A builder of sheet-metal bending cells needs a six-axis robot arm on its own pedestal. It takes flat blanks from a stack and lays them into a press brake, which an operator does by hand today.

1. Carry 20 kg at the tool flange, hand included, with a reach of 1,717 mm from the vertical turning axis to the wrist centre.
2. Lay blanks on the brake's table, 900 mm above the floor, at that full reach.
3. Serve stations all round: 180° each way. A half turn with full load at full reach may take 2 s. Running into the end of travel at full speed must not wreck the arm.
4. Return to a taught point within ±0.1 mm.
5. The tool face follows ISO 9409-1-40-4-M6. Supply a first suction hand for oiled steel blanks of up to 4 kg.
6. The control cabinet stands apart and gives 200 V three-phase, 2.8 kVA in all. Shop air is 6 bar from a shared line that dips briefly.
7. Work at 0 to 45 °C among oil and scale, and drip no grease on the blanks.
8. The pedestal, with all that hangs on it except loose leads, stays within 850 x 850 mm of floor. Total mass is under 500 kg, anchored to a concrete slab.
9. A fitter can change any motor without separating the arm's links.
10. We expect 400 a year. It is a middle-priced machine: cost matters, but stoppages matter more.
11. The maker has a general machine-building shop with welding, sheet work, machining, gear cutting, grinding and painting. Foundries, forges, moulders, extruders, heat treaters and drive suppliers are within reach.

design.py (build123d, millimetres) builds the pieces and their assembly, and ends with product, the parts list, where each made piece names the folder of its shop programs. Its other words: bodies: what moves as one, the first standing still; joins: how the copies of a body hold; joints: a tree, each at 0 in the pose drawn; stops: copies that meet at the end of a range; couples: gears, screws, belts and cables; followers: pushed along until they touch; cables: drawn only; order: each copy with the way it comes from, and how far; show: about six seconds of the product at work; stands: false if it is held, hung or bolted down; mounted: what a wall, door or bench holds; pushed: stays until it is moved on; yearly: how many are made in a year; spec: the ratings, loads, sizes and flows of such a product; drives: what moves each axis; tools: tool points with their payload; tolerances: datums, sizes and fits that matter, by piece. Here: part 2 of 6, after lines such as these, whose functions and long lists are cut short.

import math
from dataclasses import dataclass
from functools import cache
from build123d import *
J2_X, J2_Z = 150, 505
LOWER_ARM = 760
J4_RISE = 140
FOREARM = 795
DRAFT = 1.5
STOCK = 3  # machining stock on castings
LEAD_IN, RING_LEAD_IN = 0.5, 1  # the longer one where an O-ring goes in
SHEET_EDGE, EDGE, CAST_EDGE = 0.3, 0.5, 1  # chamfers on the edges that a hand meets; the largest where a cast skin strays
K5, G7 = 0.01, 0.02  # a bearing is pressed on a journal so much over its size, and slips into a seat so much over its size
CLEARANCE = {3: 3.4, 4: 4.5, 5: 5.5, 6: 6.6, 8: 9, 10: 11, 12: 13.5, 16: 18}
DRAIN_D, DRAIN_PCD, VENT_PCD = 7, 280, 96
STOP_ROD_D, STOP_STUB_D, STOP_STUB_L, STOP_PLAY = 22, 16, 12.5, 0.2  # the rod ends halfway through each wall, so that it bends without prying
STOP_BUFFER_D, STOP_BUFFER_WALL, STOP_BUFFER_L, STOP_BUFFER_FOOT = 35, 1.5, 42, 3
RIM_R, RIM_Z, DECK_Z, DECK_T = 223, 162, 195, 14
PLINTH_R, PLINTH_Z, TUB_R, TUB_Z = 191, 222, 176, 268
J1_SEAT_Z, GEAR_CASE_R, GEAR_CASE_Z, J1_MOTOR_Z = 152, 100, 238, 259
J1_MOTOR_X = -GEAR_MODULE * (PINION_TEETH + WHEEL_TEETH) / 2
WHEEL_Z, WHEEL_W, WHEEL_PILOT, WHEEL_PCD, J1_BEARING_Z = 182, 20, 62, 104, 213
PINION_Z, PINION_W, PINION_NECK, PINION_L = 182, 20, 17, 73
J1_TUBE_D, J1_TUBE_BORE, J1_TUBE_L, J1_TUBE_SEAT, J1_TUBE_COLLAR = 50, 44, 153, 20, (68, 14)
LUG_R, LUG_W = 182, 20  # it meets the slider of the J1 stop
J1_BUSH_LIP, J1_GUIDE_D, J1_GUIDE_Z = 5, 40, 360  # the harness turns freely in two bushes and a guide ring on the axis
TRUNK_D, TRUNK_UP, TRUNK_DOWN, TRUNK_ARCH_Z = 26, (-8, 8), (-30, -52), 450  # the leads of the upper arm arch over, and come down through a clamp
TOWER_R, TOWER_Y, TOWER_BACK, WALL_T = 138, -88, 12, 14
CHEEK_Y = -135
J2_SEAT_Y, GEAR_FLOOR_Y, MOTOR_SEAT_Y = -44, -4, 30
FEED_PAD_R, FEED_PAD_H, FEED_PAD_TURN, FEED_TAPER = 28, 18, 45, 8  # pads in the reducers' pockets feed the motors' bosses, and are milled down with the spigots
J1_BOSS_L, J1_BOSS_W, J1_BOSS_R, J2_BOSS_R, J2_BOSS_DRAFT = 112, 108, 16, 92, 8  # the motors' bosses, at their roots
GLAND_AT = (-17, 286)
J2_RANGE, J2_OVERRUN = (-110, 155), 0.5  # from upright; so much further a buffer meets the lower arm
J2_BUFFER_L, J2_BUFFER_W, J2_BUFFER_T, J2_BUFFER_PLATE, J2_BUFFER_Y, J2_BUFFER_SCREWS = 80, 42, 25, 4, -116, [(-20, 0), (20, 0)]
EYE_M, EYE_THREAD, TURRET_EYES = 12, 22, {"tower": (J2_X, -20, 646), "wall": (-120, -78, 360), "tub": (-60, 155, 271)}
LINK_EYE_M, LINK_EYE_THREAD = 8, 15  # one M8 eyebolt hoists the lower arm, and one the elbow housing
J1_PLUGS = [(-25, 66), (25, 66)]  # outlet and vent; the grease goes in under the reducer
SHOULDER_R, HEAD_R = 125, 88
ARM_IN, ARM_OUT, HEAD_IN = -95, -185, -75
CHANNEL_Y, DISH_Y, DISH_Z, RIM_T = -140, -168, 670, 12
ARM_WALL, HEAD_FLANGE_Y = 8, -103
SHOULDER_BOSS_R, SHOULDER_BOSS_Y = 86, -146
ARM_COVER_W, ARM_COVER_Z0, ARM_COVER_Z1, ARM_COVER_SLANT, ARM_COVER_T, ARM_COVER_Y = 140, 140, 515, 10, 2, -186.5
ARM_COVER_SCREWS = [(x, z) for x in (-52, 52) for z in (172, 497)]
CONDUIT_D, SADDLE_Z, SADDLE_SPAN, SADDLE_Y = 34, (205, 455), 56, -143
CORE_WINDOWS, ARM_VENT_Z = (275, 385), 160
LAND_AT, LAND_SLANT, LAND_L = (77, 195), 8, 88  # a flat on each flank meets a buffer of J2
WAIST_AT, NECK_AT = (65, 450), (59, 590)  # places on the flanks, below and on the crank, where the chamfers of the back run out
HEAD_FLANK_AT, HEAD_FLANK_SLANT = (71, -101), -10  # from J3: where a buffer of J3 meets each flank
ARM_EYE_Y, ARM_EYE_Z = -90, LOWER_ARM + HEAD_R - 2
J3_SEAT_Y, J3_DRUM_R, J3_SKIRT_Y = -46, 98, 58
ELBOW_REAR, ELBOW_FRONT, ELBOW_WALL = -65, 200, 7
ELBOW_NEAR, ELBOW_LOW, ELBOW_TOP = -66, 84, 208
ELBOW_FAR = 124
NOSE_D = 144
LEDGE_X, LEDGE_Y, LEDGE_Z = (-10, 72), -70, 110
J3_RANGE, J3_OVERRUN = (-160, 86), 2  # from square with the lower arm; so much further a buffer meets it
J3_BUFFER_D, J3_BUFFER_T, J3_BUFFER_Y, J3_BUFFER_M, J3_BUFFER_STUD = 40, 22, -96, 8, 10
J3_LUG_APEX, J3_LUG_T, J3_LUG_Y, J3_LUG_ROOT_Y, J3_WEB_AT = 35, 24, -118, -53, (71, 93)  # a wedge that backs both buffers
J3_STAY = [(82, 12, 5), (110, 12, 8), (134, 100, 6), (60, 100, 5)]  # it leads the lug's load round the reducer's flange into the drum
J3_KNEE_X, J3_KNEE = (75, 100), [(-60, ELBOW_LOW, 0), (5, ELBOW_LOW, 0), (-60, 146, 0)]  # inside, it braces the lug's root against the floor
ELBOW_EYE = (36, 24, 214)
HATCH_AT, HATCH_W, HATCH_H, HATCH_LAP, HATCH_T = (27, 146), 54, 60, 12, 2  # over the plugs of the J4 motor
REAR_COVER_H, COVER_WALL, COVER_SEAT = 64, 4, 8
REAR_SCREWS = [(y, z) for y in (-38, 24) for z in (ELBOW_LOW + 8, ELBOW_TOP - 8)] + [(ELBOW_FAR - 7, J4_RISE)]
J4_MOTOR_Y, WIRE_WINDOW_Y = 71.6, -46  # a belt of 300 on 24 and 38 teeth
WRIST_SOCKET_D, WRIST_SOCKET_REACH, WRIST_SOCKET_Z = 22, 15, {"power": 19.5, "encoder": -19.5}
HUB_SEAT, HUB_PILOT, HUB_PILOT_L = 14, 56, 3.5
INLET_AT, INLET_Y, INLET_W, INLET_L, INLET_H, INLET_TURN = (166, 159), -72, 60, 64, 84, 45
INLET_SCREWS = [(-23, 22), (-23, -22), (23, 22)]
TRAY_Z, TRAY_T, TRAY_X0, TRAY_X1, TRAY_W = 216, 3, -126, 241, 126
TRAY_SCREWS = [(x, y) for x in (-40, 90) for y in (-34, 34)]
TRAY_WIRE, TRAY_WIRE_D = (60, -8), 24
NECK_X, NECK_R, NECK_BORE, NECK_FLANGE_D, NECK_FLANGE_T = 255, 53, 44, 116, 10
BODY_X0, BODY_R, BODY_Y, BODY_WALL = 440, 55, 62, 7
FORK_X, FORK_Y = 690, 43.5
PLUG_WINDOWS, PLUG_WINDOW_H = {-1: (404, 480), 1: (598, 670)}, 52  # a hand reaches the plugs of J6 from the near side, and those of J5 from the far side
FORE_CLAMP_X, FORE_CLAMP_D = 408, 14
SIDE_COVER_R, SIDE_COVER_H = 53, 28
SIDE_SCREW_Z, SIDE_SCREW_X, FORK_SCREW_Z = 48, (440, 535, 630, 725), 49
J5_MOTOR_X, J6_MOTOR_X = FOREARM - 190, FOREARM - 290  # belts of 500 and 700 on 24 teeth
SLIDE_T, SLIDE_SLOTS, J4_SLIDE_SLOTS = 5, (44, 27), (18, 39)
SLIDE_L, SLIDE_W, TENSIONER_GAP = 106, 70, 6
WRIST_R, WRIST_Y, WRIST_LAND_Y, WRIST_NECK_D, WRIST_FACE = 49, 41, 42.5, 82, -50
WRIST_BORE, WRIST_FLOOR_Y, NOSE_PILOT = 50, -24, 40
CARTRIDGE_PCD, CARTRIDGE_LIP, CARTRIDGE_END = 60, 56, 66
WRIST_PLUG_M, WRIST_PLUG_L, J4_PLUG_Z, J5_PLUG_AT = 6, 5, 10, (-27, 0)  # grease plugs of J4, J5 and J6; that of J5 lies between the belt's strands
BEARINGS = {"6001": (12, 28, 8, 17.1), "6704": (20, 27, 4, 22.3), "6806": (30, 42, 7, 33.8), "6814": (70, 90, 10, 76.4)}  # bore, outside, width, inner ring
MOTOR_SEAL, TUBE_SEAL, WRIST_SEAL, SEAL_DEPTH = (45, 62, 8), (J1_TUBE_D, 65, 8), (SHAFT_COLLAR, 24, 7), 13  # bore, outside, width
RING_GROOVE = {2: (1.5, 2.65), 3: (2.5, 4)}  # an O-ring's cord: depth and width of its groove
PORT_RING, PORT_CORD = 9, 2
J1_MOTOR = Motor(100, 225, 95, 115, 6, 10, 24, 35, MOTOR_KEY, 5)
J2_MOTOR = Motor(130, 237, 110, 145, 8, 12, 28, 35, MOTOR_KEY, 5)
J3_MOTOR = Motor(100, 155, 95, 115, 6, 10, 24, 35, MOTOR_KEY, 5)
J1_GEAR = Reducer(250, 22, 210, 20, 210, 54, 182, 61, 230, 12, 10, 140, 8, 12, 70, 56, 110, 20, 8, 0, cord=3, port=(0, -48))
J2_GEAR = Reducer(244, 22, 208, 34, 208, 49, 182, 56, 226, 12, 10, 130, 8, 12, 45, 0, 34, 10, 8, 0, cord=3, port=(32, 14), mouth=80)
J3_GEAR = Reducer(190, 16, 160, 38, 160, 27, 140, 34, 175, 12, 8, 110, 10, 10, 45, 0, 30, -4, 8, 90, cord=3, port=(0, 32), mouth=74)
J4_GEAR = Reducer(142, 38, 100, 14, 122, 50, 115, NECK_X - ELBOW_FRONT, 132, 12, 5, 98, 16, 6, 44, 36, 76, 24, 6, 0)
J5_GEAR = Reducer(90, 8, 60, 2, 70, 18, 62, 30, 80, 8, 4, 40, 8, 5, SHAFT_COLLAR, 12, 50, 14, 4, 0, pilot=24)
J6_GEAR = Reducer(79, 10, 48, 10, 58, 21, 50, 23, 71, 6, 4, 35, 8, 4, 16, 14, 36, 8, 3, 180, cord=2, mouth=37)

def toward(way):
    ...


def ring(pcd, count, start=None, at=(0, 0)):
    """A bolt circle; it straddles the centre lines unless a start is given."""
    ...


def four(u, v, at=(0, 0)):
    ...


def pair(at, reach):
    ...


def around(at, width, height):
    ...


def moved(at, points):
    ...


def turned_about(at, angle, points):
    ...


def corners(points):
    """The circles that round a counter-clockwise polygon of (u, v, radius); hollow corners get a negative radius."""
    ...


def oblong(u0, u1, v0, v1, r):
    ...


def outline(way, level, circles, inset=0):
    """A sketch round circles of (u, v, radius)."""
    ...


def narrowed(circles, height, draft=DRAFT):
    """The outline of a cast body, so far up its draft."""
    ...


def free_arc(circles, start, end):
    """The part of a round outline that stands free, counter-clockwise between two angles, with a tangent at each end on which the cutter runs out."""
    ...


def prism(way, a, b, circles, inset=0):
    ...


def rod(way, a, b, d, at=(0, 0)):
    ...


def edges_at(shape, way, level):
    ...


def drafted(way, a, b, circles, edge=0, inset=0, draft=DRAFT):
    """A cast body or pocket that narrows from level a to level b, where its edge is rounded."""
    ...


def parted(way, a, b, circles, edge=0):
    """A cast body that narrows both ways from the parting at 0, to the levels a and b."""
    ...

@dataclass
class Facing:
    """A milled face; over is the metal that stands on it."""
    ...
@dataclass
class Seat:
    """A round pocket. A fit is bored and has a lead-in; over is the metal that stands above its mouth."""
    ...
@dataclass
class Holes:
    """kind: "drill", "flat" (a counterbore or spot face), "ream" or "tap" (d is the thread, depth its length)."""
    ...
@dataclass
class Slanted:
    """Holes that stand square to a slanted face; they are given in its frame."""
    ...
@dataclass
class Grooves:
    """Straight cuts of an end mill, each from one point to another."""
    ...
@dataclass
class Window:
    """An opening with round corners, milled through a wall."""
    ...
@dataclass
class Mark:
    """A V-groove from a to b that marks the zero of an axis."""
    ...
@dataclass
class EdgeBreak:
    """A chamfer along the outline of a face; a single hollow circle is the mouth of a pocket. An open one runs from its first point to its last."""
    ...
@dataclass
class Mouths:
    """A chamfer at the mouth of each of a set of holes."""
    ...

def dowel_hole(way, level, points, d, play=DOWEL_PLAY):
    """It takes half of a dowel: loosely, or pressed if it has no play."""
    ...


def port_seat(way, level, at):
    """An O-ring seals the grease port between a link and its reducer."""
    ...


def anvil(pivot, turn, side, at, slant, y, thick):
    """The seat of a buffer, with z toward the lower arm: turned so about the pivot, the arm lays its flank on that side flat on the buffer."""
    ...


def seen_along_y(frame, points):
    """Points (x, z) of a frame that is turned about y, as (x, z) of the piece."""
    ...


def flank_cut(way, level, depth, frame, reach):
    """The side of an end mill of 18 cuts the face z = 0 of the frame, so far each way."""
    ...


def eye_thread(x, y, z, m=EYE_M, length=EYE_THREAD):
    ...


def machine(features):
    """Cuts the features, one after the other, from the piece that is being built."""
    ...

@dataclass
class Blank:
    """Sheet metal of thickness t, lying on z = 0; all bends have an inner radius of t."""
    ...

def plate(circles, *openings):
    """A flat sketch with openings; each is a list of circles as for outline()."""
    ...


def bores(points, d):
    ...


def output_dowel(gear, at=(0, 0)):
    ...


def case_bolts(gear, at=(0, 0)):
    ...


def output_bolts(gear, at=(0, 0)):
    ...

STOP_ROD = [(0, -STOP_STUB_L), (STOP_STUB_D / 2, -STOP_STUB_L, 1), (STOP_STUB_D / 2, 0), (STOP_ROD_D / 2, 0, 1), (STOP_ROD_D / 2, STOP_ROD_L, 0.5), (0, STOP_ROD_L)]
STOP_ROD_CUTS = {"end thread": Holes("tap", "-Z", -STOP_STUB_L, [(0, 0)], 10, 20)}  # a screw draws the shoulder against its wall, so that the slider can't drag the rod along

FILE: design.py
def make_stop_rod():
    return turned(STOP_ROD, STOP_ROD_CUTS)


STOP_BUFFER_HOLE, STOP_BUFFER_BORE = STOP_ROD_D + 0.1, STOP_BUFFER_D - 2 * STOP_BUFFER_WALL
STOP_BUFFER = [(STOP_BUFFER_HOLE / 2, 0, 0.5), (STOP_BUFFER_D / 2, 0, 1.5), (STOP_BUFFER_D / 2, STOP_BUFFER_L), (STOP_BUFFER_BORE / 2, STOP_BUFFER_L, 0.7),
               (STOP_BUFFER_BORE / 2, STOP_BUFFER_FOOT), (STOP_BUFFER_HOLE / 2, STOP_BUFFER_FOOT, 0.5)]


def make_stop_buffer():
    """The chamfer of its mouth starts the first fold."""
    return turned(STOP_BUFFER)


# ================================================================ turret: ductile iron, sand cast
def motor_cuts(name, way, level, at, motor, depth):
    """The spigot, lip seal and screws of a motor on a gear case."""
    inward = -sum(toward(way))
    return {
        f"{name} motor spigot": Seat(way, level, at, motor.spigot, 4, fit=True),
        f"{name} seal seat": Seat(way, level + 4 * inward, at, MOTOR_SEAL[1], SEAL_DEPTH - 4, fit=True),
        f"{name} input bore": Seat(way, level + SEAL_DEPTH * inward, at, 50, depth - SEAL_DEPTH),
        f"{name} motor threads": Holes("tap", way, level, ring(motor.pcd, 4, at=at), motor.screw, 2 * motor.screw + 5),
    }


J2_AT = (J2_X, J2_Z)
GEAR_ROOM_Z, TUBE_SEAL_Z = J1_BEARING_Z - 2, J1_BEARING_Z + 12
J1_BOSS, J1_BOSS_Z, J2_BOSS, J2_BOSS_Y = oblong(*around((J1_MOTOR_X, 0), J1_BOSS_L, J1_BOSS_W), J1_BOSS_R), DECK_Z - 4, [(*J2_AT, J2_BOSS_R)], TOWER_BACK - 2
J1_BOSS_EDGE = narrowed(J1_BOSS, J1_MOTOR_Z - J1_BOSS_Z)
J1_BOSS_EDGE[::3] = [(x + side * r, y - r, 0) for side, (x, y, r) in zip((1, -1), J1_BOSS_EDGE[::3])]  # it is open on the side that the wall covers
GLAND_SCREWS = turned_about(GLAND_AT, 120, [(-29, 0), (29, 0)])
# Each buffer of J2 is squeezed flat between the arm and an anvil of the turret, 180 from the axis, and its screws bear none of the blow.
# Squeezed by 11 of its 25, its 78 cm3 of urethane have taken the 500 J of the loaded arm, with 95 kN
J2_ANVILS = [anvil(J2_AT, end + side * J2_OVERRUN, side, LAND_AT, LAND_SLANT, J2_BUFFER_Y, J2_BUFFER_T + J2_BUFFER_PLATE) for side, end in zip((-1, 1), J2_RANGE)]
TURRET_HOLES = {
    **{f"{end} buffer threads": Slanted(seat, Holes("tap", "+Z", 0, J2_BUFFER_SCREWS, 6, 10)) for end, seat in zip(("rear", "front"), J2_ANVILS)},
    **{f"{name} eyebolt thread": eye_thread(*TURRET_EYES[name]) for name in ("tower", "wall")},
}
TURRET_CUTS = {
    "J1 reducer face": Seat("-Z", J1_SEAT_Z - STOCK, (0, 0), 270, STOCK, over=1),
    "J1 reducer spigot": Seat("-Z", J1_SEAT_Z, (0, 0), J1_GEAR.spigot, J1_GEAR.back + 1, fit=True, lead=RING_LEAD_IN),
    "J1 reducer threads": Holes("tap", "-Z", J1_SEAT_Z, case_bolts(J1_GEAR), 10, 20),
    "centre gear room": Seat("-Z", J1_SEAT_Z + J1_GEAR.back + 1, (0, 0), 174, GEAR_ROOM_Z - J1_SEAT_Z - J1_GEAR.back - 1),
    "centre gear bearing seat": Seat("-Z", GEAR_ROOM_Z, (0, 0), BEARINGS["6814"][1] + G7, 12, fit=True),
    "bearing relief": Seat("-Z", GEAR_ROOM_Z + 12, (0, 0), 84, 2),
    "tube seal seat": Seat("-Z", TUBE_SEAL_Z, (0, 0), TUBE_SEAL[1], TUBE_SEAL[2], fit=True),
    "cable tube hole": Seat("-Z", TUBE_SEAL_Z + TUBE_SEAL[2], (0, 0), J1_TUBE_D + 4, 9),
    "J1 zero mark": Mark("-Z", RIM_Z, (-RIM_R - 2, 0), (-RIM_R + 15, 0)),
    "edge of the rim": EdgeBreak("-Z", RIM_Z, [(0, 0, RIM_R)]),
    "J1 motor face": Facing("+Z", J1_MOTOR_Z, around((J1_MOTOR_X, 0), 124, 110)),
    "edge of the J1 motor face": EdgeBreak("+Z", J1_MOTOR_Z, J1_BOSS_EDGE, closed=False),
    **motor_cuts("J1", "+Z", J1_MOTOR_Z, (J1_MOTOR_X, 0), J1_MOTOR, J1_MOTOR_Z - PINION_Z + 4),
    "J1 plug faces": Holes("flat", "+Z", GEAR_CASE_Z + 2, J1_PLUGS, 20, 2, over=1),
    "J1 plug threads": Holes("tap", "+Z", GEAR_CASE_Z, J1_PLUGS, 10, 12, through=32),
    "tub eyebolt face": Holes("flat", "+Z", TURRET_EYES["tub"][2] + STOCK, [TURRET_EYES["tub"][:2]], 36, STOCK, over=1),
    "tub eyebolt thread": eye_thread(*TURRET_EYES["tub"]),
    "J2 reducer pocket": Seat("-Y", TOWER_Y, J2_AT, J2_GEAR.d + 4, J2_SEAT_Y - TOWER_Y, over=1),
    "edge of the J2 reducer pocket": EdgeBreak("-Y", TOWER_Y, [(*J2_AT, -(J2_GEAR.d + 4) / 2)]),
    "J2 reducer spigot": Seat("-Y", J2_SEAT_Y, J2_AT, J2_GEAR.spigot, J2_GEAR.back + 2, fit=True, lead=RING_LEAD_IN),
    "J2 reducer threads": Holes("tap", "-Y", J2_SEAT_Y, case_bolts(J2_GEAR, J2_AT), 10, 20),
    **{f"{end} anvil": flank_cut("-Y", CHEEK_Y - 3, TOWER_Y - CHEEK_Y, seat, J2_BUFFER_L / 2 + 6) for end, seat in zip(("rear", "front"), J2_ANVILS)},
    "wall eyebolt face": flank_cut("-Y", TURRET_EYES["wall"][1] - 15, 30, Pos(TURRET_EYES["wall"]), 16),
    "gland face": Seat("-Y", CHEEK_Y - 2, GLAND_AT, 76, 2, over=1),
    "gland hole": Seat("-Y", CHEEK_Y, GLAND_AT, 40, WALL_T + 4),
    "gland threads": Holes("tap", "-Y", CHEEK_Y, GLAND_SCREWS, 5, 9),
    "J2 zero mark": Mark("-Y", TOWER_Y, (J2_X + J2_GEAR.d / 2, J2_Z), (J2_X + TOWER_R + 1, J2_Z)),
    "J2 motor face": Facing("+Y", MOTOR_SEAT_Y, (J2_X - 100, J2_X + 100, J2_Z - 100, J2_Z + 100)),
    "edge of the J2 motor face": EdgeBreak("+Y", MOTOR_SEAT_Y, narrowed(J2_BOSS, MOTOR_SEAT_Y - J2_BOSS_Y, J2_BOSS_DRAFT)),
    "gate face": Facing("+Y", RIM_R - 2.5, (-60, 60, RIM_Z - 15, DECK_Z + 10), 8),
    **motor_cuts("J2", "+Y", MOTOR_SEAT_Y, J2_AT, J2_MOTOR, 38),
    "J2 plug threads": Holes("tap", "+Y", MOTOR_SEAT_Y, ring(154, 2, 90, J2_AT), 10, 12, through=37),
    "tower eyebolt face": flank_cut("+Y", TURRET_EYES["tower"][1] + 19, 38, Pos(TURRET_EYES["tower"]), 20),
    "guide and clamp threads": Holes("tap", "+Y", TOWER_Y + WALL_T, [(0, J1_GUIDE_Z), (TRUNK_DOWN[0], J1_GUIDE_Z)], 6, WALL_T + 2),
}


def feed_pad(at, r):
    return drafted("Y", GEAR_FLOOR_Y + 1, GEAR_FLOOR_Y - FEED_PAD_H, [(*ring(2 * r, 1, FEED_PAD_TURN, at)[0], FEED_PAD_R)], edge=4)


@cache
def turret_body():
    under = DECK_Z - DECK_T
    table = [(0, GEAR_ROOM_Z - 3, 0), (83, GEAR_ROOM_Z - 3, 5), (84, 170, 3), (100, 170, 3), (101, J1_SEAT_Z - STOCK, 0), (131, J1_SEAT_Z - STOCK, 2), (132.5, under, 8),
             (RIM_R - 13, under, 6), (RIM_R - 12, RIM_Z, 2), (RIM_R, RIM_Z, 0), (RIM_R - 1, DECK_Z, 13), (PLINTH_R + 1, DECK_Z, 5), (PLINTH_R, PLINTH_Z, 8),
             (TUB_R, PLINTH_Z, 3), (TUB_R - 1, DECK_Z, 6), (GEAR_CASE_R + 1.5, DECK_Z, 8), (GEAR_CASE_R, GEAR_CASE_Z + 2, 18), (0, GEAR_CASE_Z + 2, 0)]
    tub = [(TUB_R + 0.5, PLINTH_Z - 10, 0), (PLINTH_R - 2, PLINTH_Z - 10, 0), (PLINTH_R - 3.5, TUB_Z, 5), (TUB_R + 2, TUB_Z, 3)]
    neck = [*corners([(44, DECK_Z - 4, 6), (188, DECK_Z - 4, 6), (188, 300, 40), (250, 400, 0)])[:3], (*J2_AT, TOWER_R), (-16, 330, -60)]
    wall = corners([(-134, DECK_Z - 6, 6), (100, DECK_Z - 6, 6), (100, 570, 20), (40, 560, 30), (-96, 360, 20), (-134, 356, 10)])
    cheek = corners([(-124, DECK_Z - 5, 5), (156, DECK_Z - 5, 5), (156, 276, 15), (114, 326, 20), (-70, 326, 25), (-124, 276, 20)])
    hollow = corners([(63, DECK_Z + 5, 12), (164, DECK_Z + 5, 12), (164, 292, 30), (234, 404, 12), (50, 414, 12), (63, 330, 60)])
    way = corners([(-108, DECK_Z + 5, 12), (40, DECK_Z + 5, 12), (40, 313, 14), (-66, 313, 14), (-108, 272, 14)])
    gear_case = drafted("Z", DECK_Z, GEAR_CASE_Z + 4, [(0, 0, GEAR_CASE_R + 4)], edge=12)
    with BuildPart() as part:
        revolve(outline("Y", 0, corners(table)), Axis.Z)
        revolve(outline("Y", 0, corners(tub)).rotate(Axis.Z, 2), Axis.Z, 222)  # rear wall of the tub
        add(drafted("Z", under + 2, RIM_Z + 1, oblong(LUG_R, RIM_R - 6, -LUG_W / 2, LUG_W / 2, 3)))  # lug of the J1 stop
        add(drafted("Z", J1_BOSS_Z, J1_MOTOR_Z + STOCK, J1_BOSS))
        add(drafted("Z", J1_MOTOR_Z + STOCK + 1, PINION_Z + 2, [(J1_MOTOR_X, 0, 23)], edge=3), mode=Mode.SUBTRACT)  # room of the pinion
        add(drafted("Y", TOWER_Y + 10, CHEEK_Y - 2, cheek, edge=12))
        add(drafted("Y", TOWER_Y + WALL_T, TOWER_Y + 1, wall, edge=3))
        tower = drafted("Y", TOWER_Y, TOWER_BACK, neck, edge=14, draft=1)
        add(tower.fillet(4, edges_at(tower, "Y", TOWER_Y)))
        add(drafted("Y", J2_BOSS_Y, MOTOR_SEAT_Y + STOCK, J2_BOSS, draft=J2_BOSS_DRAFT))
        for seat in J2_ANVILS:
            half = J2_BUFFER_L / 2 + 4
            add(drafted("Y", TOWER_Y + 6, CHEEK_Y - 1.5, seen_along_y(seat, oblong(-half, half, -28, STOCK, 5)), edge=2))
            add(drafted("Y", CHEEK_Y - 3, TOWER_Y - 1, seen_along_y(seat, oblong(-half - 14, half + 14, STOCK - 1.5, 40, 5))), mode=Mode.SUBTRACT)
        for (x, y, z), foot, r in zip(TURRET_EYES.values(), (J2_Z + TOWER_R - 10, 320, DECK_Z - 4), (17, 14, 18)):  # bosses of the eyebolts
            add(drafted("Z", foot, z + STOCK, [(x, y, r)]))
        add(drafted("Y", TOWER_Y - 1, J2_SEAT_Y - STOCK, [(*J2_AT, J2_GEAR.d / 2 - 1)], edge=4, draft=FEED_TAPER), mode=Mode.SUBTRACT)  # as cast, the rim thickens toward its root
        add(drafted("Y", J2_SEAT_Y - STOCK - 1, GEAR_FLOOR_Y, [(*J2_AT, J2_GEAR.spigot / 2 - STOCK)], edge=4), mode=Mode.SUBTRACT)
        add(feed_pad(J2_AT, J2_BOSS_R))
        add(drafted("Y", TOWER_BACK + 1, TOWER_Y + WALL_T, hollow, edge=7) - gear_case - rod("Y", TOWER_Y, 20, 2 * TOWER_R + 2, J2_AT), mode=Mode.SUBTRACT)  # hollow of the neck
        add(drafted("Y", TOWER_Y + WALL_T + 1, CHEEK_Y + WALL_T - 2, way, edge=6) - gear_case, mode=Mode.SUBTRACT)  # harness way
        add(drafted("Y", CHEEK_Y - 3, TOWER_Y - 2, oblong(56, 112, 226, 296, 12), edge=6), mode=Mode.SUBTRACT)  # pocket under the shoulder
        add(drafted("Y", TOWER_Y, CHEEK_Y + 4, [(50, 262, 5), (118, 262, 5)], edge=2))  # its rib
        add(drafted("X", 190, 178, oblong(-52, -22, 226, 286, 10), edge=3), mode=Mode.SUBTRACT)  # recess in the front
    return part.part


def make_turret():
    with BuildPart() as part:
        add(turret_body())
        machine(TURRET_CUTS | TURRET_HOLES)
    return part.part


# ================================================================ lower arm: ductile iron, sand cast and stress relieved, a box with an open channel for the conduit
J3_AT = (0, LOWER_ARM)
ARM_OUTLINE = [(0, 0, SHOULDER_R), (230, 215, -160), (262, 590, -200), (*J3_AT, HEAD_R), (-262, 590, -200), (-230, 215, -160)]
J2_OUTPUT_Y, J3_OUTPUT_Y = J2_SEAT_Y - J2_GEAR.front, J3_SEAT_Y - J3_GEAR.front
J2_SCREW_Y, J3_PORT = SHOULDER_BOSS_Y + 13, moved(J3_AT, [J3_GEAR.port])[0]
SADDLE_SCREWS = [(side * SADDLE_SPAN / 2, z) for z in SADDLE_Z for side in (-1, 1)]
ARM_HOLES = {"vents": Holes("drill", "+Y", ARM_IN + STOCK, [(side * 30, z) for z in (148, 236, 424, 486) for side in (-1, 1)], DRAIN_D, ARM_IN + STOCK - CHANNEL_Y + 1)}  # they also hold the casting on the mill
ARM_EYE = {"eyebolt thread": eye_thread(0, ARM_EYE_Y, ARM_EYE_Z, LINK_EYE_M, LINK_EYE_THREAD)}
BACK_FLANK = [*seen_along_y(anvil((0, 0), 0, 1, LAND_AT, LAND_SLANT, 0, 0), [(-LAND_L / 2, -30, -30), (LAND_L / 2 + 12, -30, -30)]),
              (WAIST_AT[0] + 30, WAIST_AT[1], -30), (WAIST_AT[0] + 12, WAIST_AT[1] + 30, 0)]
BACK_EDGE = [*((-x, z, r) for x, z, r in BACK_FLANK[::-1]), ARM_OUTLINE[0], *BACK_FLANK]
HEAD_EDGE = [*narrowed([(*J3_AT, HEAD_R)], HEAD_IN - ARM_IN), *((side * (NECK_AT[0] - 6), NECK_AT[1], 5) for side in (-1, 1))]
ARM_CUTS = {
    "shoulder face": Facing("+Y", ARM_IN, (-120, 120, -120, 120)),
    "edge of the back": EdgeBreak("+Y", ARM_IN, BACK_EDGE, closed=False),
    "J2 output seat": Seat("+Y", ARM_IN, (0, 0), J2_GEAR.out_d, ARM_IN - J2_OUTPUT_Y, fit=True),
    "J2 dowel hole": dowel_hole("+Y", J2_OUTPUT_Y, output_dowel(J2_GEAR), J2_GEAR.dowel, 0),
    "J2 port seat": port_seat("+Y", J2_OUTPUT_Y, J2_GEAR.port),
    "J2 zero mark": Mark("+Y", ARM_IN, (SHOULDER_R + 2, 0), (SHOULDER_R - 15, 0)),
    "head face": Facing("+Y", HEAD_IN, (-100, 100, LOWER_ARM - 135, LOWER_ARM + 100)),
    "edge of the head": EdgeBreak("+Y", HEAD_IN, HEAD_EDGE),
    "J3 output seat": Seat("+Y", HEAD_IN, J3_AT, J3_GEAR.out_d, HEAD_IN - J3_OUTPUT_Y, fit=True),
    "J3 dowel hole": dowel_hole("+Y", J3_OUTPUT_Y, output_dowel(J3_GEAR, J3_AT), J3_GEAR.dowel, 0),
    "J3 port seat": port_seat("+Y", J3_OUTPUT_Y, J3_PORT),
    "J3 grease way": Holes("drill", "+Y", J3_OUTPUT_Y - RING_GROOVE[PORT_CORD][0], [J3_PORT], DRAIN_D, 42),
    "J3 zero mark": Mark("+Y", HEAD_IN, (0, LOWER_ARM + HEAD_R + 2), (0, LOWER_ARM + HEAD_R - 13)),
    "eyebolt face": flank_cut("+Y", HEAD_IN, 28, Pos(0, 0, ARM_EYE_Z), 22),
    "J2 counterbores": Holes("flat", "-Y", SHOULDER_BOSS_Y, output_bolts(J2_GEAR), 20, J2_SCREW_Y - SHOULDER_BOSS_Y, over=1),
    "J2 screw holes": Holes("drill", "-Y", J2_SCREW_Y, output_bolts(J2_GEAR), CLEARANCE[12], J2_OUTPUT_Y - J2_SCREW_Y + 1),
    "J3 counterbores": Holes("flat", "-Y", DISH_Y, output_bolts(J3_GEAR, J3_AT), 17.5, HEAD_FLANGE_Y - DISH_Y, over=1),
    "J3 screw holes": Holes("drill", "-Y", HEAD_FLANGE_Y, output_bolts(J3_GEAR, J3_AT), CLEARANCE[10], J3_OUTPUT_Y - HEAD_FLANGE_Y + 1),
    "plug faces": Holes("flat", "-Y", DISH_Y - 1, [J3_PORT], 18, 2, over=1),
    "plug threads": Holes("tap", "-Y", DISH_Y + 1, [J3_PORT], 10, 13, through=46),
    "shoulder plug face": Holes("flat", "-Y", SHOULDER_BOSS_Y - 1, [J2_GEAR.port], 18, 2, over=1),
    "shoulder plug thread": Holes("tap", "-Y", SHOULDER_BOSS_Y + 1, [J2_GEAR.port], 10, 12, through=48),
    "gauge face": Holes("flat", "-Y", ARM_OUT - 3, [(44, LOWER_ARM + 64)], 24, 2, over=1),
    "gauge thread": Holes("tap", "-Y", ARM_OUT - 1, [(44, LOWER_ARM + 64)], 6, 10),
    "cover faces": Holes("flat", "-Y", ARM_COVER_Y - 2, ARM_COVER_SCREWS, 22, 2, over=1),
    "cover threads": Holes("tap", "-Y", ARM_COVER_Y, ARM_COVER_SCREWS, 6, 12),
    "saddle faces": Holes("flat", "-Y", SADDLE_Y - 2, SADDLE_SCREWS, 24, 2, over=1),
    "saddle threads": Holes("tap", "-Y", SADDLE_Y, SADDLE_SCREWS, 5, 13),
}
ARM_CUTS |= {f"mouths of the {title}": Mouths(f.way, f.level, f.points, f.d) for title, f in ARM_CUTS.items() if title.endswith("counterbores")}


@cache
def arm_body():
    side = corners([(ARM_IN + 5, -140, 0), (ARM_IN + 5, 900, 0), (ARM_OUT, 900, 0), (ARM_OUT, 128, 60), (CHANNEL_Y + 1, -5, 80), (CHANNEL_Y + 1, -140, 0)])
    ramp = corners([(ARM_IN - 5, 430, 0), (HEAD_IN + STOCK, 668, 100), (HEAD_IN + STOCK, 900, 0), (ARM_IN - 5, 900, 0)])
    with BuildPart() as part:
        add(drafted("Y", ARM_IN, ARM_OUT - 5, ARM_OUTLINE, draft=1.1))
        add(prism("X", -150, 150, side), mode=Mode.INTERSECT)
        fillet([e for e in part.edges() if e.bounding_box().max.Y < CHANNEL_Y + 1.5 and e.bounding_box().size.Y + e.bounding_box().size.Z > 0.1], 5)
        add(drafted("Y", ARM_OUT - 1, DISH_Y, ARM_OUTLINE, edge=5, inset=RIM_T, draft=3), mode=Mode.SUBTRACT)
        add(drafted("Y", DISH_Y - 6, CHANNEL_Y, ARM_OUTLINE, edge=6, inset=RIM_T + 1.5, draft=2) & drafted("Y", DISH_Y - 7, CHANNEL_Y + 1, oblong(-150, 150, -150, DISH_Z, 12), draft=10), mode=Mode.SUBTRACT)
        add(drafted("Y", ARM_IN, HEAD_IN + STOCK + 1, ARM_OUTLINE) & prism("X", -150, 150, ramp))  # the head is cranked toward the elbow
        add(drafted("Y", ARM_IN - 1, ARM_IN + STOCK, [(0, 0, 108)], draft=10))
        add(drafted("Y", CHANNEL_Y + 4, SHOULDER_BOSS_Y, [(0, 0, SHOULDER_BOSS_R + 8)], draft=40))
        for side in (-1, 1):  # lands for the buffers of J2
            land = anvil((0, 0), 0, side, LAND_AT, LAND_SLANT, 0, 0)
            add(drafted("Y", ARM_IN, CHANNEL_Y, seen_along_y(land, [(-LAND_L / 2, 6, 6), (LAND_L / 2, 6, 6)]), edge=2, draft=1.1))
        for x, z in ARM_COVER_SCREWS:
            add(drafted("Y", CHANNEL_Y + 3, ARM_COVER_Y - 2, [(x, z, 10)]))
        for x, z in ARM_COVER_SCREWS[::2]:  # webs from the lower bosses to the rim
            add(drafted("Y", CHANNEL_Y + 2, ARM_OUT + 6, [(x, z, 9), (1.2 * x, z - 2, 9)]))
        for x, z in SADDLE_SCREWS:
            add(drafted("Y", CHANNEL_Y + 2, SADDLE_Y - 2, [(x, z, 11)], draft=5))
        add(drafted("Y", DISH_Y + 2, ARM_OUT - 3, [(*ARM_CUTS["gauge face"].points[0], 9.5)]))
    return part.part


@cache
def arm_room():
    """The hollow of the box and of the head, with the windows that carry its core."""
    head = [(*J3_AT, HEAD_R - 11), (-50, DISH_Z + 20, 10), (50, DISH_Z + 20, 10)]
    inside = prism("Y", ARM_IN - ARM_WALL - 1.5, CHANNEL_Y + ARM_WALL, ARM_OUTLINE, ARM_WALL + 1.5)
    with BuildPart() as part:
        add(inside.fillet(5, edges_at(inside, "Y", CHANNEL_Y + ARM_WALL)))
        add(prism("Y", ARM_IN, ARM_OUT, oblong(-130, 130, 112, 900, 5)), mode=Mode.INTERSECT)
        add(drafted("Y", CHANNEL_Y + 14, DISH_Y + 10, head, edge=6, inset=1))
        add(drafted("Y", HEAD_IN + 30, HEAD_FLANGE_Y - 8, [(*J3_AT, 25)]))
        add(rod("Y", DISH_Y, HEAD_IN + STOCK, 21, J3_PORT), mode=Mode.SUBTRACT)  # a boss carries the grease way across the hollow
        for z in CORE_WINDOWS:
            add(drafted("Y", CHANNEL_Y + 12, CHANNEL_Y - 25, [(0, z - 14, 22), (0, z + 14, 22)]))
        add(drafted("Y", CHANNEL_Y + 12, CHANNEL_Y - 25, [(0, ARM_VENT_Z, 16)]))
    return part.part


def make_lower_arm():
    with BuildPart() as part:
        add(arm_body())
        add(arm_room(), mode=Mode.SUBTRACT)
        machine(ARM_HOLES | ARM_CUTS | ARM_EYE)
    return part.part


# ================================================================ elbow housing and its rear cover: A356, sand cast, the housing heat treated to T6; the covers are bedded in sealant
J4_AT = (0, J4_RISE)
INLET_TAPS = turned_about(INLET_AT, INLET_TURN, INLET_SCREWS)
J4_SLIDE_SCREWS = four(*J4_SLIDE_SLOTS, (J4_MOTOR_Y, J4_RISE))
J3_LEAD_HOLE, HATCH_Y = (-32, 110), ELBOW_FAR + 2
WRIST_SOCKETS = {kind: (WIRE_WINDOW_Y, J4_RISE + z) for kind, z in WRIST_SOCKET_Z.items()}
HATCH_SCREWS = four(HATCH_W / 2 - 4, (HATCH_H + HATCH_LAP) / 2)
# Each buffer of J3 is squeezed along its stud between the arm's flank and a cast lug, 87 from the axis: the drive's peak gives 12 kN.
# At half its height its 25 cm3 of urethane have taken 160 J, with 38 kN; the forearm brings 100 J, and its rotor 45
J3_ANVILS = [anvil((0, 0), -end - side * J3_OVERRUN, side, HEAD_FLANK_AT, HEAD_FLANK_SLANT, J3_BUFFER_Y, J3_BUFFER_T) for side, end in zip((-1, 1), J3_RANGE)]

J3_LUG = (seen_along_y(J3_ANVILS[1], [(J3_LUG_APEX, -1, 5), (-18, -1, 5), (-14, -J3_LUG_T, 8)])
          + seen_along_y(J3_ANVILS[0], [(14, -J3_LUG_T, 8), (18, -1, 5)]))
ELBOW_HOLES = {f"{end} buffer thread": Slanted(seat, Holes("tap", "+Z", 0, [(0, 0)], J3_BUFFER_M, J3_BUFFER_STUD + 2)) for end, seat in zip(("upper", "lower"), J3_ANVILS)}
J3_BOSS, J3_BOSS_Y, J3_BOSS_DRAFT = [(0, 0, 75)], 12, 6  # the motor's boss, at its root


def elbow_section(x):
    """Boxy at the rear, round at the nose; top and bottom fall away from the parting at y = 0."""
    k = min(max((x - 70) / 115, 0), 1)
    k = k * k * (3 - 2 * k)
    near, far, low, r = (a + (b - a) * k for a, b in ((ELBOW_NEAR, -67), (ELBOW_FAR, 67), (ELBOW_LOW, J4_RISE - 67), (14, 64)))
    top, fall = ELBOW_TOP - k, math.tan(math.radians(DRAFT))
    return corners([(near, low - near * fall, r), (0, low, 30), (far, low + far * fall, r), (far, top - far * fall, r), (0, top, 30), (near, top + near * fall, r)])


ELBOW_CUTS = {
    "J3 reducer face": Seat("-Y", LEDGE_Y, (0, 0), J3_GEAR.d + 12, J3_SEAT_Y - LEDGE_Y, over=1),
    "J3 reducer spigot": Seat("-Y", J3_SEAT_Y, (0, 0), J3_GEAR.spigot, J3_GEAR.back + 2, fit=True, lead=RING_LEAD_IN),
    "edge of the J3 reducer face": EdgeBreak("-Y", J3_SEAT_Y, free_arc(narrowed([(0, 0, J3_DRUM_R)], -J3_SEAT_Y), 150, -10), closed=False),
    "J3 reducer threads": Holes("tap", "-Y", J3_SEAT_Y, case_bolts(J3_GEAR), 8, 22),
    **{f"{end} anvil": flank_cut("-Y", J3_LUG_Y - 1, LEDGE_Y - J3_LUG_Y - 1, seat, J3_LUG_APEX + 2) for end, seat in zip(("upper", "lower"), J3_ANVILS)},
    "J3 zero mark": Mark("-Y", LEDGE_Y, (0, LEDGE_Z - 7), (0, LEDGE_Z + 7)),
    "inlet face": Seat("-Y", INLET_Y - STOCK, INLET_AT, 88, STOCK, over=1),
    "inlet hole": Seat("-Y", INLET_Y, INLET_AT, 32, 42),
    "inlet threads": Holes("tap", "-Y", INLET_Y, INLET_TAPS, 5, 11),
    "J3 motor face": Seat("+Y", MOTOR_SEAT_Y + STOCK, (0, 0), 148, STOCK, over=1),
    "edge of the J3 motor face": EdgeBreak("+Y", MOTOR_SEAT_Y, free_arc(narrowed(J3_BOSS, MOTOR_SEAT_Y - J3_BOSS_Y, J3_BOSS_DRAFT), 135, 45), closed=False),
    **motor_cuts("J3", "+Y", MOTOR_SEAT_Y, (0, 0), J3_MOTOR, 38),
    "J3 plug threads": Holes("tap", "+Y", MOTOR_SEAT_Y, ring(124, 2, 0), 10, 12, through=37),
    "J3 lead hole": Holes("flat", "+Y", ELBOW_FAR, [J3_LEAD_HOLE], 20, 12, over=1),
    "hatch face": Facing("+Y", HATCH_Y, around(HATCH_AT, HATCH_W + 50, HATCH_H + 50)),
    "hatch": Window("+Y", HATCH_Y, around(HATCH_AT, HATCH_W, HATCH_H), 10, 12),
    "hatch threads": Holes("tap", "+Y", HATCH_Y, moved(HATCH_AT, HATCH_SCREWS), 4, 11),
    "J4 zero mark": Mark("+Y", NOSE_D / 2, (ELBOW_FRONT + STOCK + 2, J4_RISE), (ELBOW_FRONT - 14, J4_RISE)),
    "J4 reducer face": Facing("+X", ELBOW_FRONT, (-90, 85, J4_RISE - 85, J4_RISE + 85), 16),
    "J4 reducer spigot": Seat("+X", ELBOW_FRONT, J4_AT, J4_GEAR.spigot, 20, fit=True),
    "J4 reducer threads": Holes("tap", "+X", ELBOW_FRONT, case_bolts(J4_GEAR, J4_AT), 5, 14),
    "rear face": Facing("-X", ELBOW_REAR, (ELBOW_NEAR - 15, ELBOW_FAR + 15, ELBOW_LOW - 14, ELBOW_TOP + 15)),
    "edge of the rear face": EdgeBreak("-X", ELBOW_REAR, elbow_section(ELBOW_REAR), EDGE),
    "shaft bearing seat": Seat("-X", ELBOW_REAR, J4_AT, BEARINGS["6806"][1] + G7, 7, fit=True),
    "shaft bore": Seat("-X", ELBOW_REAR + 7, J4_AT, 38, 9),
    "wrist socket holes": Holes("flat", "-X", ELBOW_REAR, list(WRIST_SOCKETS.values()), WRIST_SOCKET_D, 16),
    "wrist socket threads": Holes("tap", "-X", ELBOW_REAR, [p for at in WRIST_SOCKETS.values() for p in pair(at, WRIST_SOCKET_REACH)], 3, 8),
    "slide threads": Holes("tap", "-X", ELBOW_REAR, J4_SLIDE_SCREWS, 4, 10),
    "rear cover threads": Holes("tap", "-X", ELBOW_REAR, REAR_SCREWS, 4, 10),
    "tray faces": Holes("flat", "+Z", TRAY_Z + 2, TRAY_SCREWS, 28, 2, over=1),
    "tray threads": Holes("tap", "+Z", TRAY_Z, TRAY_SCREWS, 6, 11),
    "eyebolt face": Holes("flat", "+Z", ELBOW_EYE[2] + 2, [ELBOW_EYE[:2]], 28, 2, over=1),
    "eyebolt thread": eye_thread(*ELBOW_EYE, LINK_EYE_M, LINK_EYE_THREAD),
    "valve wire hole": Holes("flat", "+Z", ELBOW_TOP, [TRAY_WIRE], TRAY_WIRE_D, 12, over=1),
}


def elbow_loft(x0, x1, inset):
    return Solid.make_loft([outline("X", x, elbow_section(x), inset).outer_wire() for x in (x0 + (x1 - x0) * k / 14 for k in range(15))])


@cache
def elbow_body():
    with BuildPart() as part:
        add(elbow_loft(ELBOW_REAR - STOCK, ELBOW_FRONT - 6, 0))
        add(rod("X", ELBOW_FRONT - 22, ELBOW_FRONT + STOCK, NOSE_D, J4_AT))
        add(parted("Y", J3_SEAT_Y - STOCK, J3_SKIRT_Y, [(0, 0, J3_DRUM_R)]))
        add(drafted("Y", J3_SKIRT_Y + 1, 14, [(0, 0, 86)], edge=3, draft=2), mode=Mode.SUBTRACT)  # a skirt guards the motor's flange
        add(parted("Y", -24, 12, [(40, -20, 48), (150, 82, 20), (40, 90, 10)], edge=8))  # gusset under the nose
        add(drafted("Y", J3_BOSS_Y, MOTOR_SEAT_Y + STOCK, J3_BOSS, draft=J3_BOSS_DRAFT))
        add(drafted("Y", -20, INLET_Y - STOCK, turned_about(INLET_AT, INLET_TURN, oblong(-INLET_L / 2 - 1, INLET_L / 2 + 1, -INLET_W / 2 - 1, INLET_W / 2 + 1, 10))))
        add(drafted("Y", ELBOW_NEAR + 4, LEDGE_Y, [(x, LEDGE_Z, 5) for x in LEDGE_X], edge=2))  # ledge over the lower arm's head
        add(drafted("Y", -20, J3_LUG_Y, J3_LUG, edge=2, draft=1.1))
        add(drafted("Y", -20, LEDGE_Y, [(*J3_WEB_AT, 17)]))
        add(drafted("Y", -21, J3_SEAT_Y - STOCK + 1, [(*J3_WEB_AT, 16), (0.76 * J3_WEB_AT[0], 0.76 * J3_WEB_AT[1], 30)]))  # a web ties the lug to the drum
        add(drafted("Y", -20, LEDGE_Y, corners(J3_STAY), edge=2) - drafted("Y", LEDGE_Y - 1, J3_SEAT_Y - STOCK, [(0, 0, J3_DRUM_R + 1)]))
        add(drafted("Y", ELBOW_FAR - 5, HATCH_Y + STOCK, oblong(*around(HATCH_AT, HATCH_W + 2 * HATCH_LAP, HATCH_H + 2 * HATCH_LAP), 8)))
        for x, y in TRAY_SCREWS:
            add(drafted("Z", ELBOW_TOP - 12, TRAY_Z + 2, [(x, y, 11)]))
        add(drafted("Z", ELBOW_TOP - 12, ELBOW_EYE[2] + 2, [(*ELBOW_EYE[:2], 12)]))
        add(drafted("Y", J3_SEAT_Y - STOCK - 1, GEAR_FLOOR_Y, [(0, 0, J3_GEAR.spigot / 2 - STOCK)], edge=4), mode=Mode.SUBTRACT)
        add(feed_pad((0, 0), J3_DRUM_R - FEED_PAD_R - 2))
    return part.part


@cache
def elbow_room():
    """The room of the J4 motor, its drive shaft and the harness."""
    with BuildPart() as part:
        add(elbow_loft(ELBOW_REAR + 14, ELBOW_FRONT - 17, ELBOW_WALL))
        add(rod("Y", ELBOW_NEAR - 5, 20, 2 * J3_DRUM_R + 20), mode=Mode.SUBTRACT)
        add(rod("Y", 19, J3_SKIRT_Y + 8, 2 * J3_DRUM_R - 9), mode=Mode.SUBTRACT)
        add([rod("Y", ELBOW_NEAR - 5, -37, 28, J3_WEB_AT), prism("Y", ELBOW_NEAR - 5, J3_LUG_ROOT_Y, J3_LUG, -8)], mode=Mode.SUBTRACT)  # root of the buffers' lug
        add(prism("X", *J3_KNEE_X, J3_KNEE), mode=Mode.SUBTRACT)
        add(rod("Z", ELBOW_EYE[2] - 25, ELBOW_TOP, 22, ELBOW_EYE[:2]), mode=Mode.SUBTRACT)  # boss of the eyebolt's thread
        add(rod("X", ELBOW_FRONT - 25, ELBOW_FRONT + 20, J4_GEAR.spigot - 6, J4_AT))
        add(prism("X", ELBOW_REAR - 20, ELBOW_REAR + 20, oblong(J4_MOTOR_Y - 33, J4_MOTOR_Y + 37, J4_RISE - 33, J4_RISE + 33, 6)))
    return part.part


def make_elbow_housing():
    with BuildPart() as part:
        add(elbow_body())
        add(elbow_room(), mode=Mode.SUBTRACT)
        machine(ELBOW_CUTS | ELBOW_HOLES)
    return part.part


def hatch_blank():
    return Blank(HATCH_T, plate(oblong(*around((0, 0), HATCH_W + 2 * HATCH_LAP, HATCH_H + 2 * HATCH_LAP), 8), *bores(HATCH_SCREWS, CLEARANCE[4])))


def make_elbow_hatch():
    return folded(hatch_blank())


def cover_cuts(area, screws, outward, height):
    """A cast cover lies on z = 0; its screws sit in notches that open outward."""
    return {
        "joint face": Facing("-Z", 0, area),
        "screw notches": Grooves("+Z", height + 1, [((u + 14 * a, v + 14 * b), (u, v)) for (u, v), (a, b) in zip(screws, outward)], 10, height + 1 - COVER_SEAT),
        "screw holes": Holes("drill", "-Z", 0, screws, CLEARANCE[4], COVER_SEAT + 1),
    }


def cover_body(circles, screws, height, edge):
    with BuildPart() as part:
        add(drafted("Z", -2, height, circles, edge=edge))
        hollow = drafted("Z", -3, height - COVER_WALL, circles, edge=edge - COVER_WALL, inset=COVER_WALL)
        add(hollow.cut(*[drafted("Z", height, -4, [(u, v, 8.5 + height * 0.027)]) for u, v in screws]), mode=Mode.SUBTRACT)
    return part.part


REAR_COVER = oblong(ELBOW_NEAR, ELBOW_FAR, J4_RISE - ELBOW_TOP + 1, J4_RISE - ELBOW_LOW - 1, 16)
REAR_COVER_SCREWS = [(y, J4_RISE - z) for y, z in REAR_SCREWS]
REAR_NOTCHES = [(0, 1), (0, -1), (0, 1), (0, -1), (1, 0)]
REAR_COVER_CUTS = cover_cuts((ELBOW_NEAR - 15, ELBOW_FAR + 15, -85, 75), REAR_COVER_SCREWS, REAR_NOTCHES, REAR_COVER_H)


@cache
def rear_cover_body():
    return cover_body(REAR_COVER, REAR_COVER_SCREWS, REAR_COVER_H, 12)


def make_rear_cover():
    with BuildPart() as part:
        add(rear_cover_body())
        machine(REAR_COVER_CUTS)
    return part.part


# ================================================================ forearm with its fork, and its side covers: A356, sand cast, the forearm heat treated to T6
J5_AT = (FOREARM, 0)
NECK_SCREWS = [(y, z) for y, z in output_bolts(J4_GEAR) if min(abs(y), abs(z)) > 20]  # the eight that lie between the neck's ribs
SIDE_SCREWS = [(x, side * SIDE_SCREW_Z) for x in SIDE_SCREW_X for side in (-1, 1)] + pair(J5_AT, FORK_SCREW_Z)
TENSIONER_X, TENSIONER_SPAN, SEAT_X = SLIDE_L / 2 + TENSIONER_GAP + 6, 20, NECK_X + NECK_FLANGE_T + 5


def forearm_side(way, motor_x):
    level = sum(toward(way)) * BODY_Y
    return {
        f"{way} cover face": Facing(way, level, (BODY_X0 - BODY_R - 15, FOREARM + BODY_R + 15, -BODY_R - 15, BODY_R + 15), STOCK + 3),
        f"{way} edge of the cover face": EdgeBreak(way, level, [(BODY_X0, 0, BODY_R), (*J5_AT, BODY_R)]),
        f"{way} cover threads": Holes("tap", way, level, SIDE_SCREWS, 4, 10),
        f"{way} slide threads": Holes("tap", way, level, four(*SLIDE_SLOTS, (motor_x, 0)), 4, 10),
        f"{way} tensioner threads": Holes("tap", way, level, pair((motor_x + TENSIONER_X, 0), TENSIONER_SPAN / 2), 4, 10),
        **{f"{way} seats of the {row} screws": Grooves(way, level, [((SEAT_X, side * BODY_Y), (SEAT_X, side * z)) for side in (-1, 1)], 10, BODY_Y - y) for row, y, z in (("outer", 34, 21), ("inner", 21, 34))},
    }


FOREARM_CUTS = {
    **forearm_side("-Y", J5_MOTOR_X),
    "J5 reducer pocket": Seat("-Y", -BODY_Y, J5_AT, J5_GEAR.d + 1, J5_GEAR.flange),
    "J5 reducer seat": Seat("-Y", -BODY_Y + J5_GEAR.flange, J5_AT, J5_GEAR.body, 12, fit=True),
    "J5 reducer threads": Holes("tap", "-Y", -BODY_Y + J5_GEAR.flange, case_bolts(J5_GEAR, J5_AT), 4, 12),
    **forearm_side("+Y", J6_MOTOR_X),
    "support bearing seat": Seat("+Y", BODY_Y, J5_AT, BEARINGS["6814"][1] + G7, 20, fit=True),
    "clamp screw hole": Holes("drill", "+Y", BODY_Y, [(FORE_CLAMP_X, 0)], CLEARANCE[4], BODY_WALL + 3),
    "J4 zero mark": Mark("+Y", NECK_FLANGE_D / 2, (NECK_X - STOCK - 2, 0), (NECK_X + NECK_FLANGE_T + 4, 0)),
    "J5 zero mark": Mark("+Z", BODY_R, (FOREARM, -FORK_Y + 1), (FOREARM, -FORK_Y - 13)),
    "flange face": Facing("-X", NECK_X, (-72, 72, -72, 72)),
    "edge of the flange": EdgeBreak("-X", NECK_X, [(0, 0, NECK_FLANGE_D / 2)]),
    "hub pilot": Seat("-X", NECK_X, (0, 0), HUB_PILOT, HUB_PILOT_L + 0.5, fit=True),
    "flange holes": Holes("drill", "-X", NECK_X, NECK_SCREWS, CLEARANCE[6], NECK_FLANGE_T + 1),
    "J4 dowel hole": dowel_hole("-X", NECK_X, output_dowel(J4_GEAR), J4_GEAR.dowel, 0),
}


@cache
def forearm_body():
    neck_x = NECK_X + NECK_FLANGE_T + 2
    scallop = corners([(19, 14, 22), (70, 17, 0), (70, 70, 0), (16, 70, 0)])
    wide, fall = BODY_Y + STOCK + 1, BODY_R * math.tan(math.radians(DRAFT))
    with BuildPart() as part:
        add(rod("X", neck_x - 1, BODY_X0, 2 * NECK_R))
        for turn in (Rot(), Rot(180, 0, 0)):
            cut = turn * prism("X", neck_x - 2, BODY_X0 + 1, scallop)
            add([cut, cut.mirror(Plane.XZ)], mode=Mode.SUBTRACT)
        add(rod("X", NECK_X - STOCK, neck_x, NECK_FLANGE_D))
        sides = prism("X", BODY_X0 - 60, FOREARM + 60, [(u, v, 0) for u, v in ((wide, 0), (wide - 2 * fall, 2 * BODY_R), (2 * fall - wide, 2 * BODY_R), (-wide, 0), (2 * fall - wide, -2 * BODY_R), (wide - 2 * fall, -2 * BODY_R))])
        add(prism("Y", -wide - 1, wide + 1, [(BODY_X0, 0, BODY_R), (*J5_AT, BODY_R)]) & sides)
        for side in (-1, 1):  # the gap of the fork widens away from the parting
            add(drafted("Z", side * (BODY_R + 1), 0, oblong(FORK_X - 1, FOREARM + 90, -FORK_Y - 1, FORK_Y + 1, 16), draft=1.05), mode=Mode.SUBTRACT)
    return part.part


FOREARM_WINDOWS = [(-1, (J5_MOTOR_X - 35, J5_MOTOR_X + 37), 32), (1, (J6_MOTOR_X - 37, J6_MOTOR_X + 35), 32), *((side, ends, PLUG_WINDOW_H / 2) for side, ends in PLUG_WINDOWS.items())]


@cache
def forearm_room():
    """The room of the wrist motors, with its windows."""
    inner = BODY_Y - BODY_WALL - 1
    with BuildPart() as part:
        room = prism("Y", -inner, inner, corners([(BODY_X0 - 47, -47, 45), (FORK_X - 10, -47, 8), (FORK_X - 10, 47, 8), (BODY_X0 - 47, 47, 45)]))
        add(room.fillet(7, edges_at(room, "Y", -inner) + edges_at(room, "Y", inner)))
        add(rod("X", NECK_X - 25, BODY_X0, NECK_BORE))
        for side, (x0, x1), half in FOREARM_WINDOWS:
            add(prism("Y", side * 40, side * (BODY_Y + 25), oblong(x0, x1, -half, half, 5 if half > 30 else 18)))
    return part.part


def fork_room():
    return rod("Y", -BODY_Y - 25, BODY_Y + 25, 62, J5_AT)


def make_forearm():
    with BuildPart() as part:
        add(forearm_body())
        add([forearm_room(), fork_room()], mode=Mode.SUBTRACT)
        machine(FOREARM_CUTS)
    return part.part


SIDE_COVER = [(BODY_X0, 0, SIDE_COVER_R), (*J5_AT, SIDE_COVER_R)]
SIDE_COVER_CUTS = cover_cuts((BODY_X0 - 70, FOREARM + 70, -68, 68), SIDE_SCREWS, [(0, math.copysign(1, z)) for x, z in SIDE_SCREWS], SIDE_COVER_H)
SIDE_COVER_CUTS["edge of the joint face"] = EdgeBreak("-Z", 0, SIDE_COVER, EDGE)


@cache
def side_cover_body():
    """The screws' notches are cast, so that the cutter leaves an edge only at their floors."""
    notches, floor = SIDE_COVER_CUTS["screw notches"], COVER_SEAT + 2
    with BuildPart() as part:
        add(cover_body(SIDE_COVER, SIDE_SCREWS, SIDE_COVER_H, 14))
        add([drafted("Z", floor, notches.level, [(*p, notches.width / 2) for p in run], draft=-DRAFT) for run in notches.runs], mode=Mode.SUBTRACT)
    return part.part


def make_side_cover():
    with BuildPart() as part:
        add(side_cover_body())
        machine(SIDE_COVER_CUTS)
    return part.part


# ================================================================ wrist body: A356, sand cast and heat treated to T6
J5_OUTPUT_Y = J5_GEAR.front - BODY_Y
# J5 and the mitre gears share a grease room: it is filled through the J5 reducer's plug and the nipple in front, and the old grease leaves at the plug on top.
# J6 has its own, filled through the tool flange, with its outlet in the nose. The outlet is opened first
WRIST_OUTLET, WRIST_NIPPLE = (0, 8), (8, 0)
WRIST_CUTS = {
    "reducer side": Facing("-Y", -WRIST_Y, (-62, 62, -66, 62)),
    "J5 output room": Seat("-Y", -WRIST_Y, (0, 0), J5_GEAR.out_d + 1, WRIST_Y + J5_OUTPUT_Y),
    "J5 output seat": Seat("-Y", J5_OUTPUT_Y, (0, 0), J5_GEAR.pilot, WRIST_FLOOR_Y - J5_OUTPUT_Y + 0.5, fit=True),
    "J5 screw holes": Holes("drill", "-Y", J5_OUTPUT_Y, output_bolts(J5_GEAR), CLEARANCE[5], 13),
    "J5 dowel hole": dowel_hole("-Y", J5_OUTPUT_Y, output_dowel(J5_GEAR), J5_GEAR.dowel, 0),
    "bearing side": Facing("+Y", WRIST_LAND_Y, (-52, 52, -52, 52)),
    "gear room": Seat("+Y", WRIST_LAND_Y, (0, 0), WRIST_BORE, WRIST_LAND_Y - WRIST_FLOOR_Y, fit=True, lead=RING_LEAD_IN),
    "cartridge threads": Holes("tap", "+Y", WRIST_LAND_Y, ring(CARTRIDGE_PCD, 6, 0), 4, 13),
    "nose face": Facing("-Z", WRIST_FACE, (-56, 56, -56, 56), STOCK + 3),
    "nose pilot": Seat("-Z", WRIST_FACE, (0, 0), NOSE_PILOT, 36, fit=True, lead=RING_LEAD_IN),
    "nose threads": Holes("tap", "-Z", WRIST_FACE, case_bolts(J6_GEAR), 4, 11),
    "grease plug face": Holes("flat", "+Z", WRIST_R, [WRIST_OUTLET], 12, 2, over=1),
    "grease plug thread": Holes("tap", "+Z", WRIST_R - 2, [WRIST_OUTLET], WRIST_PLUG_M, 9, through=WRIST_R - WRIST_BORE / 2),
    "grease nipple face": Holes("flat", "+X", WRIST_R, [WRIST_NIPPLE], 12, 2, over=1),
    "grease nipple thread": Holes("tap", "+X", WRIST_R - 2, [WRIST_NIPPLE], WRIST_PLUG_M, 9, through=WRIST_R - WRIST_BORE / 2),
    "J5 zero mark": Mark("+Z", WRIST_R - 1, (0, -WRIST_Y - 4), (0, -WRIST_Y + 12)),
}


@cache
def wrist_body():
    low = WRIST_FACE - 2
    with BuildPart() as part:
        add(parted("Y", -WRIST_Y - 2, WRIST_Y - 1, [(0, 0, WRIST_R)]))
        add(rod("Z", low - 4, -5, WRIST_NECK_D - 1) & parted("Y", -50, 50, oblong(-60, 60, low - 1.5, 20, 5)))
        add(drafted("Y", WRIST_Y - 3, WRIST_LAND_Y + 2, [(0, 0, 38)]))  # land for the support bearing's inner ring
        add(drafted("Y", WRIST_LAND_Y + 3, WRIST_FLOOR_Y + STOCK, [(0, 0, WRIST_BORE / 2 - 2)], edge=4), mode=Mode.SUBTRACT)
    return part.part


def make_wrist_body():
    with BuildPart() as part:
        add(wrist_body())
        machine(WRIST_CUTS)
    return part.part
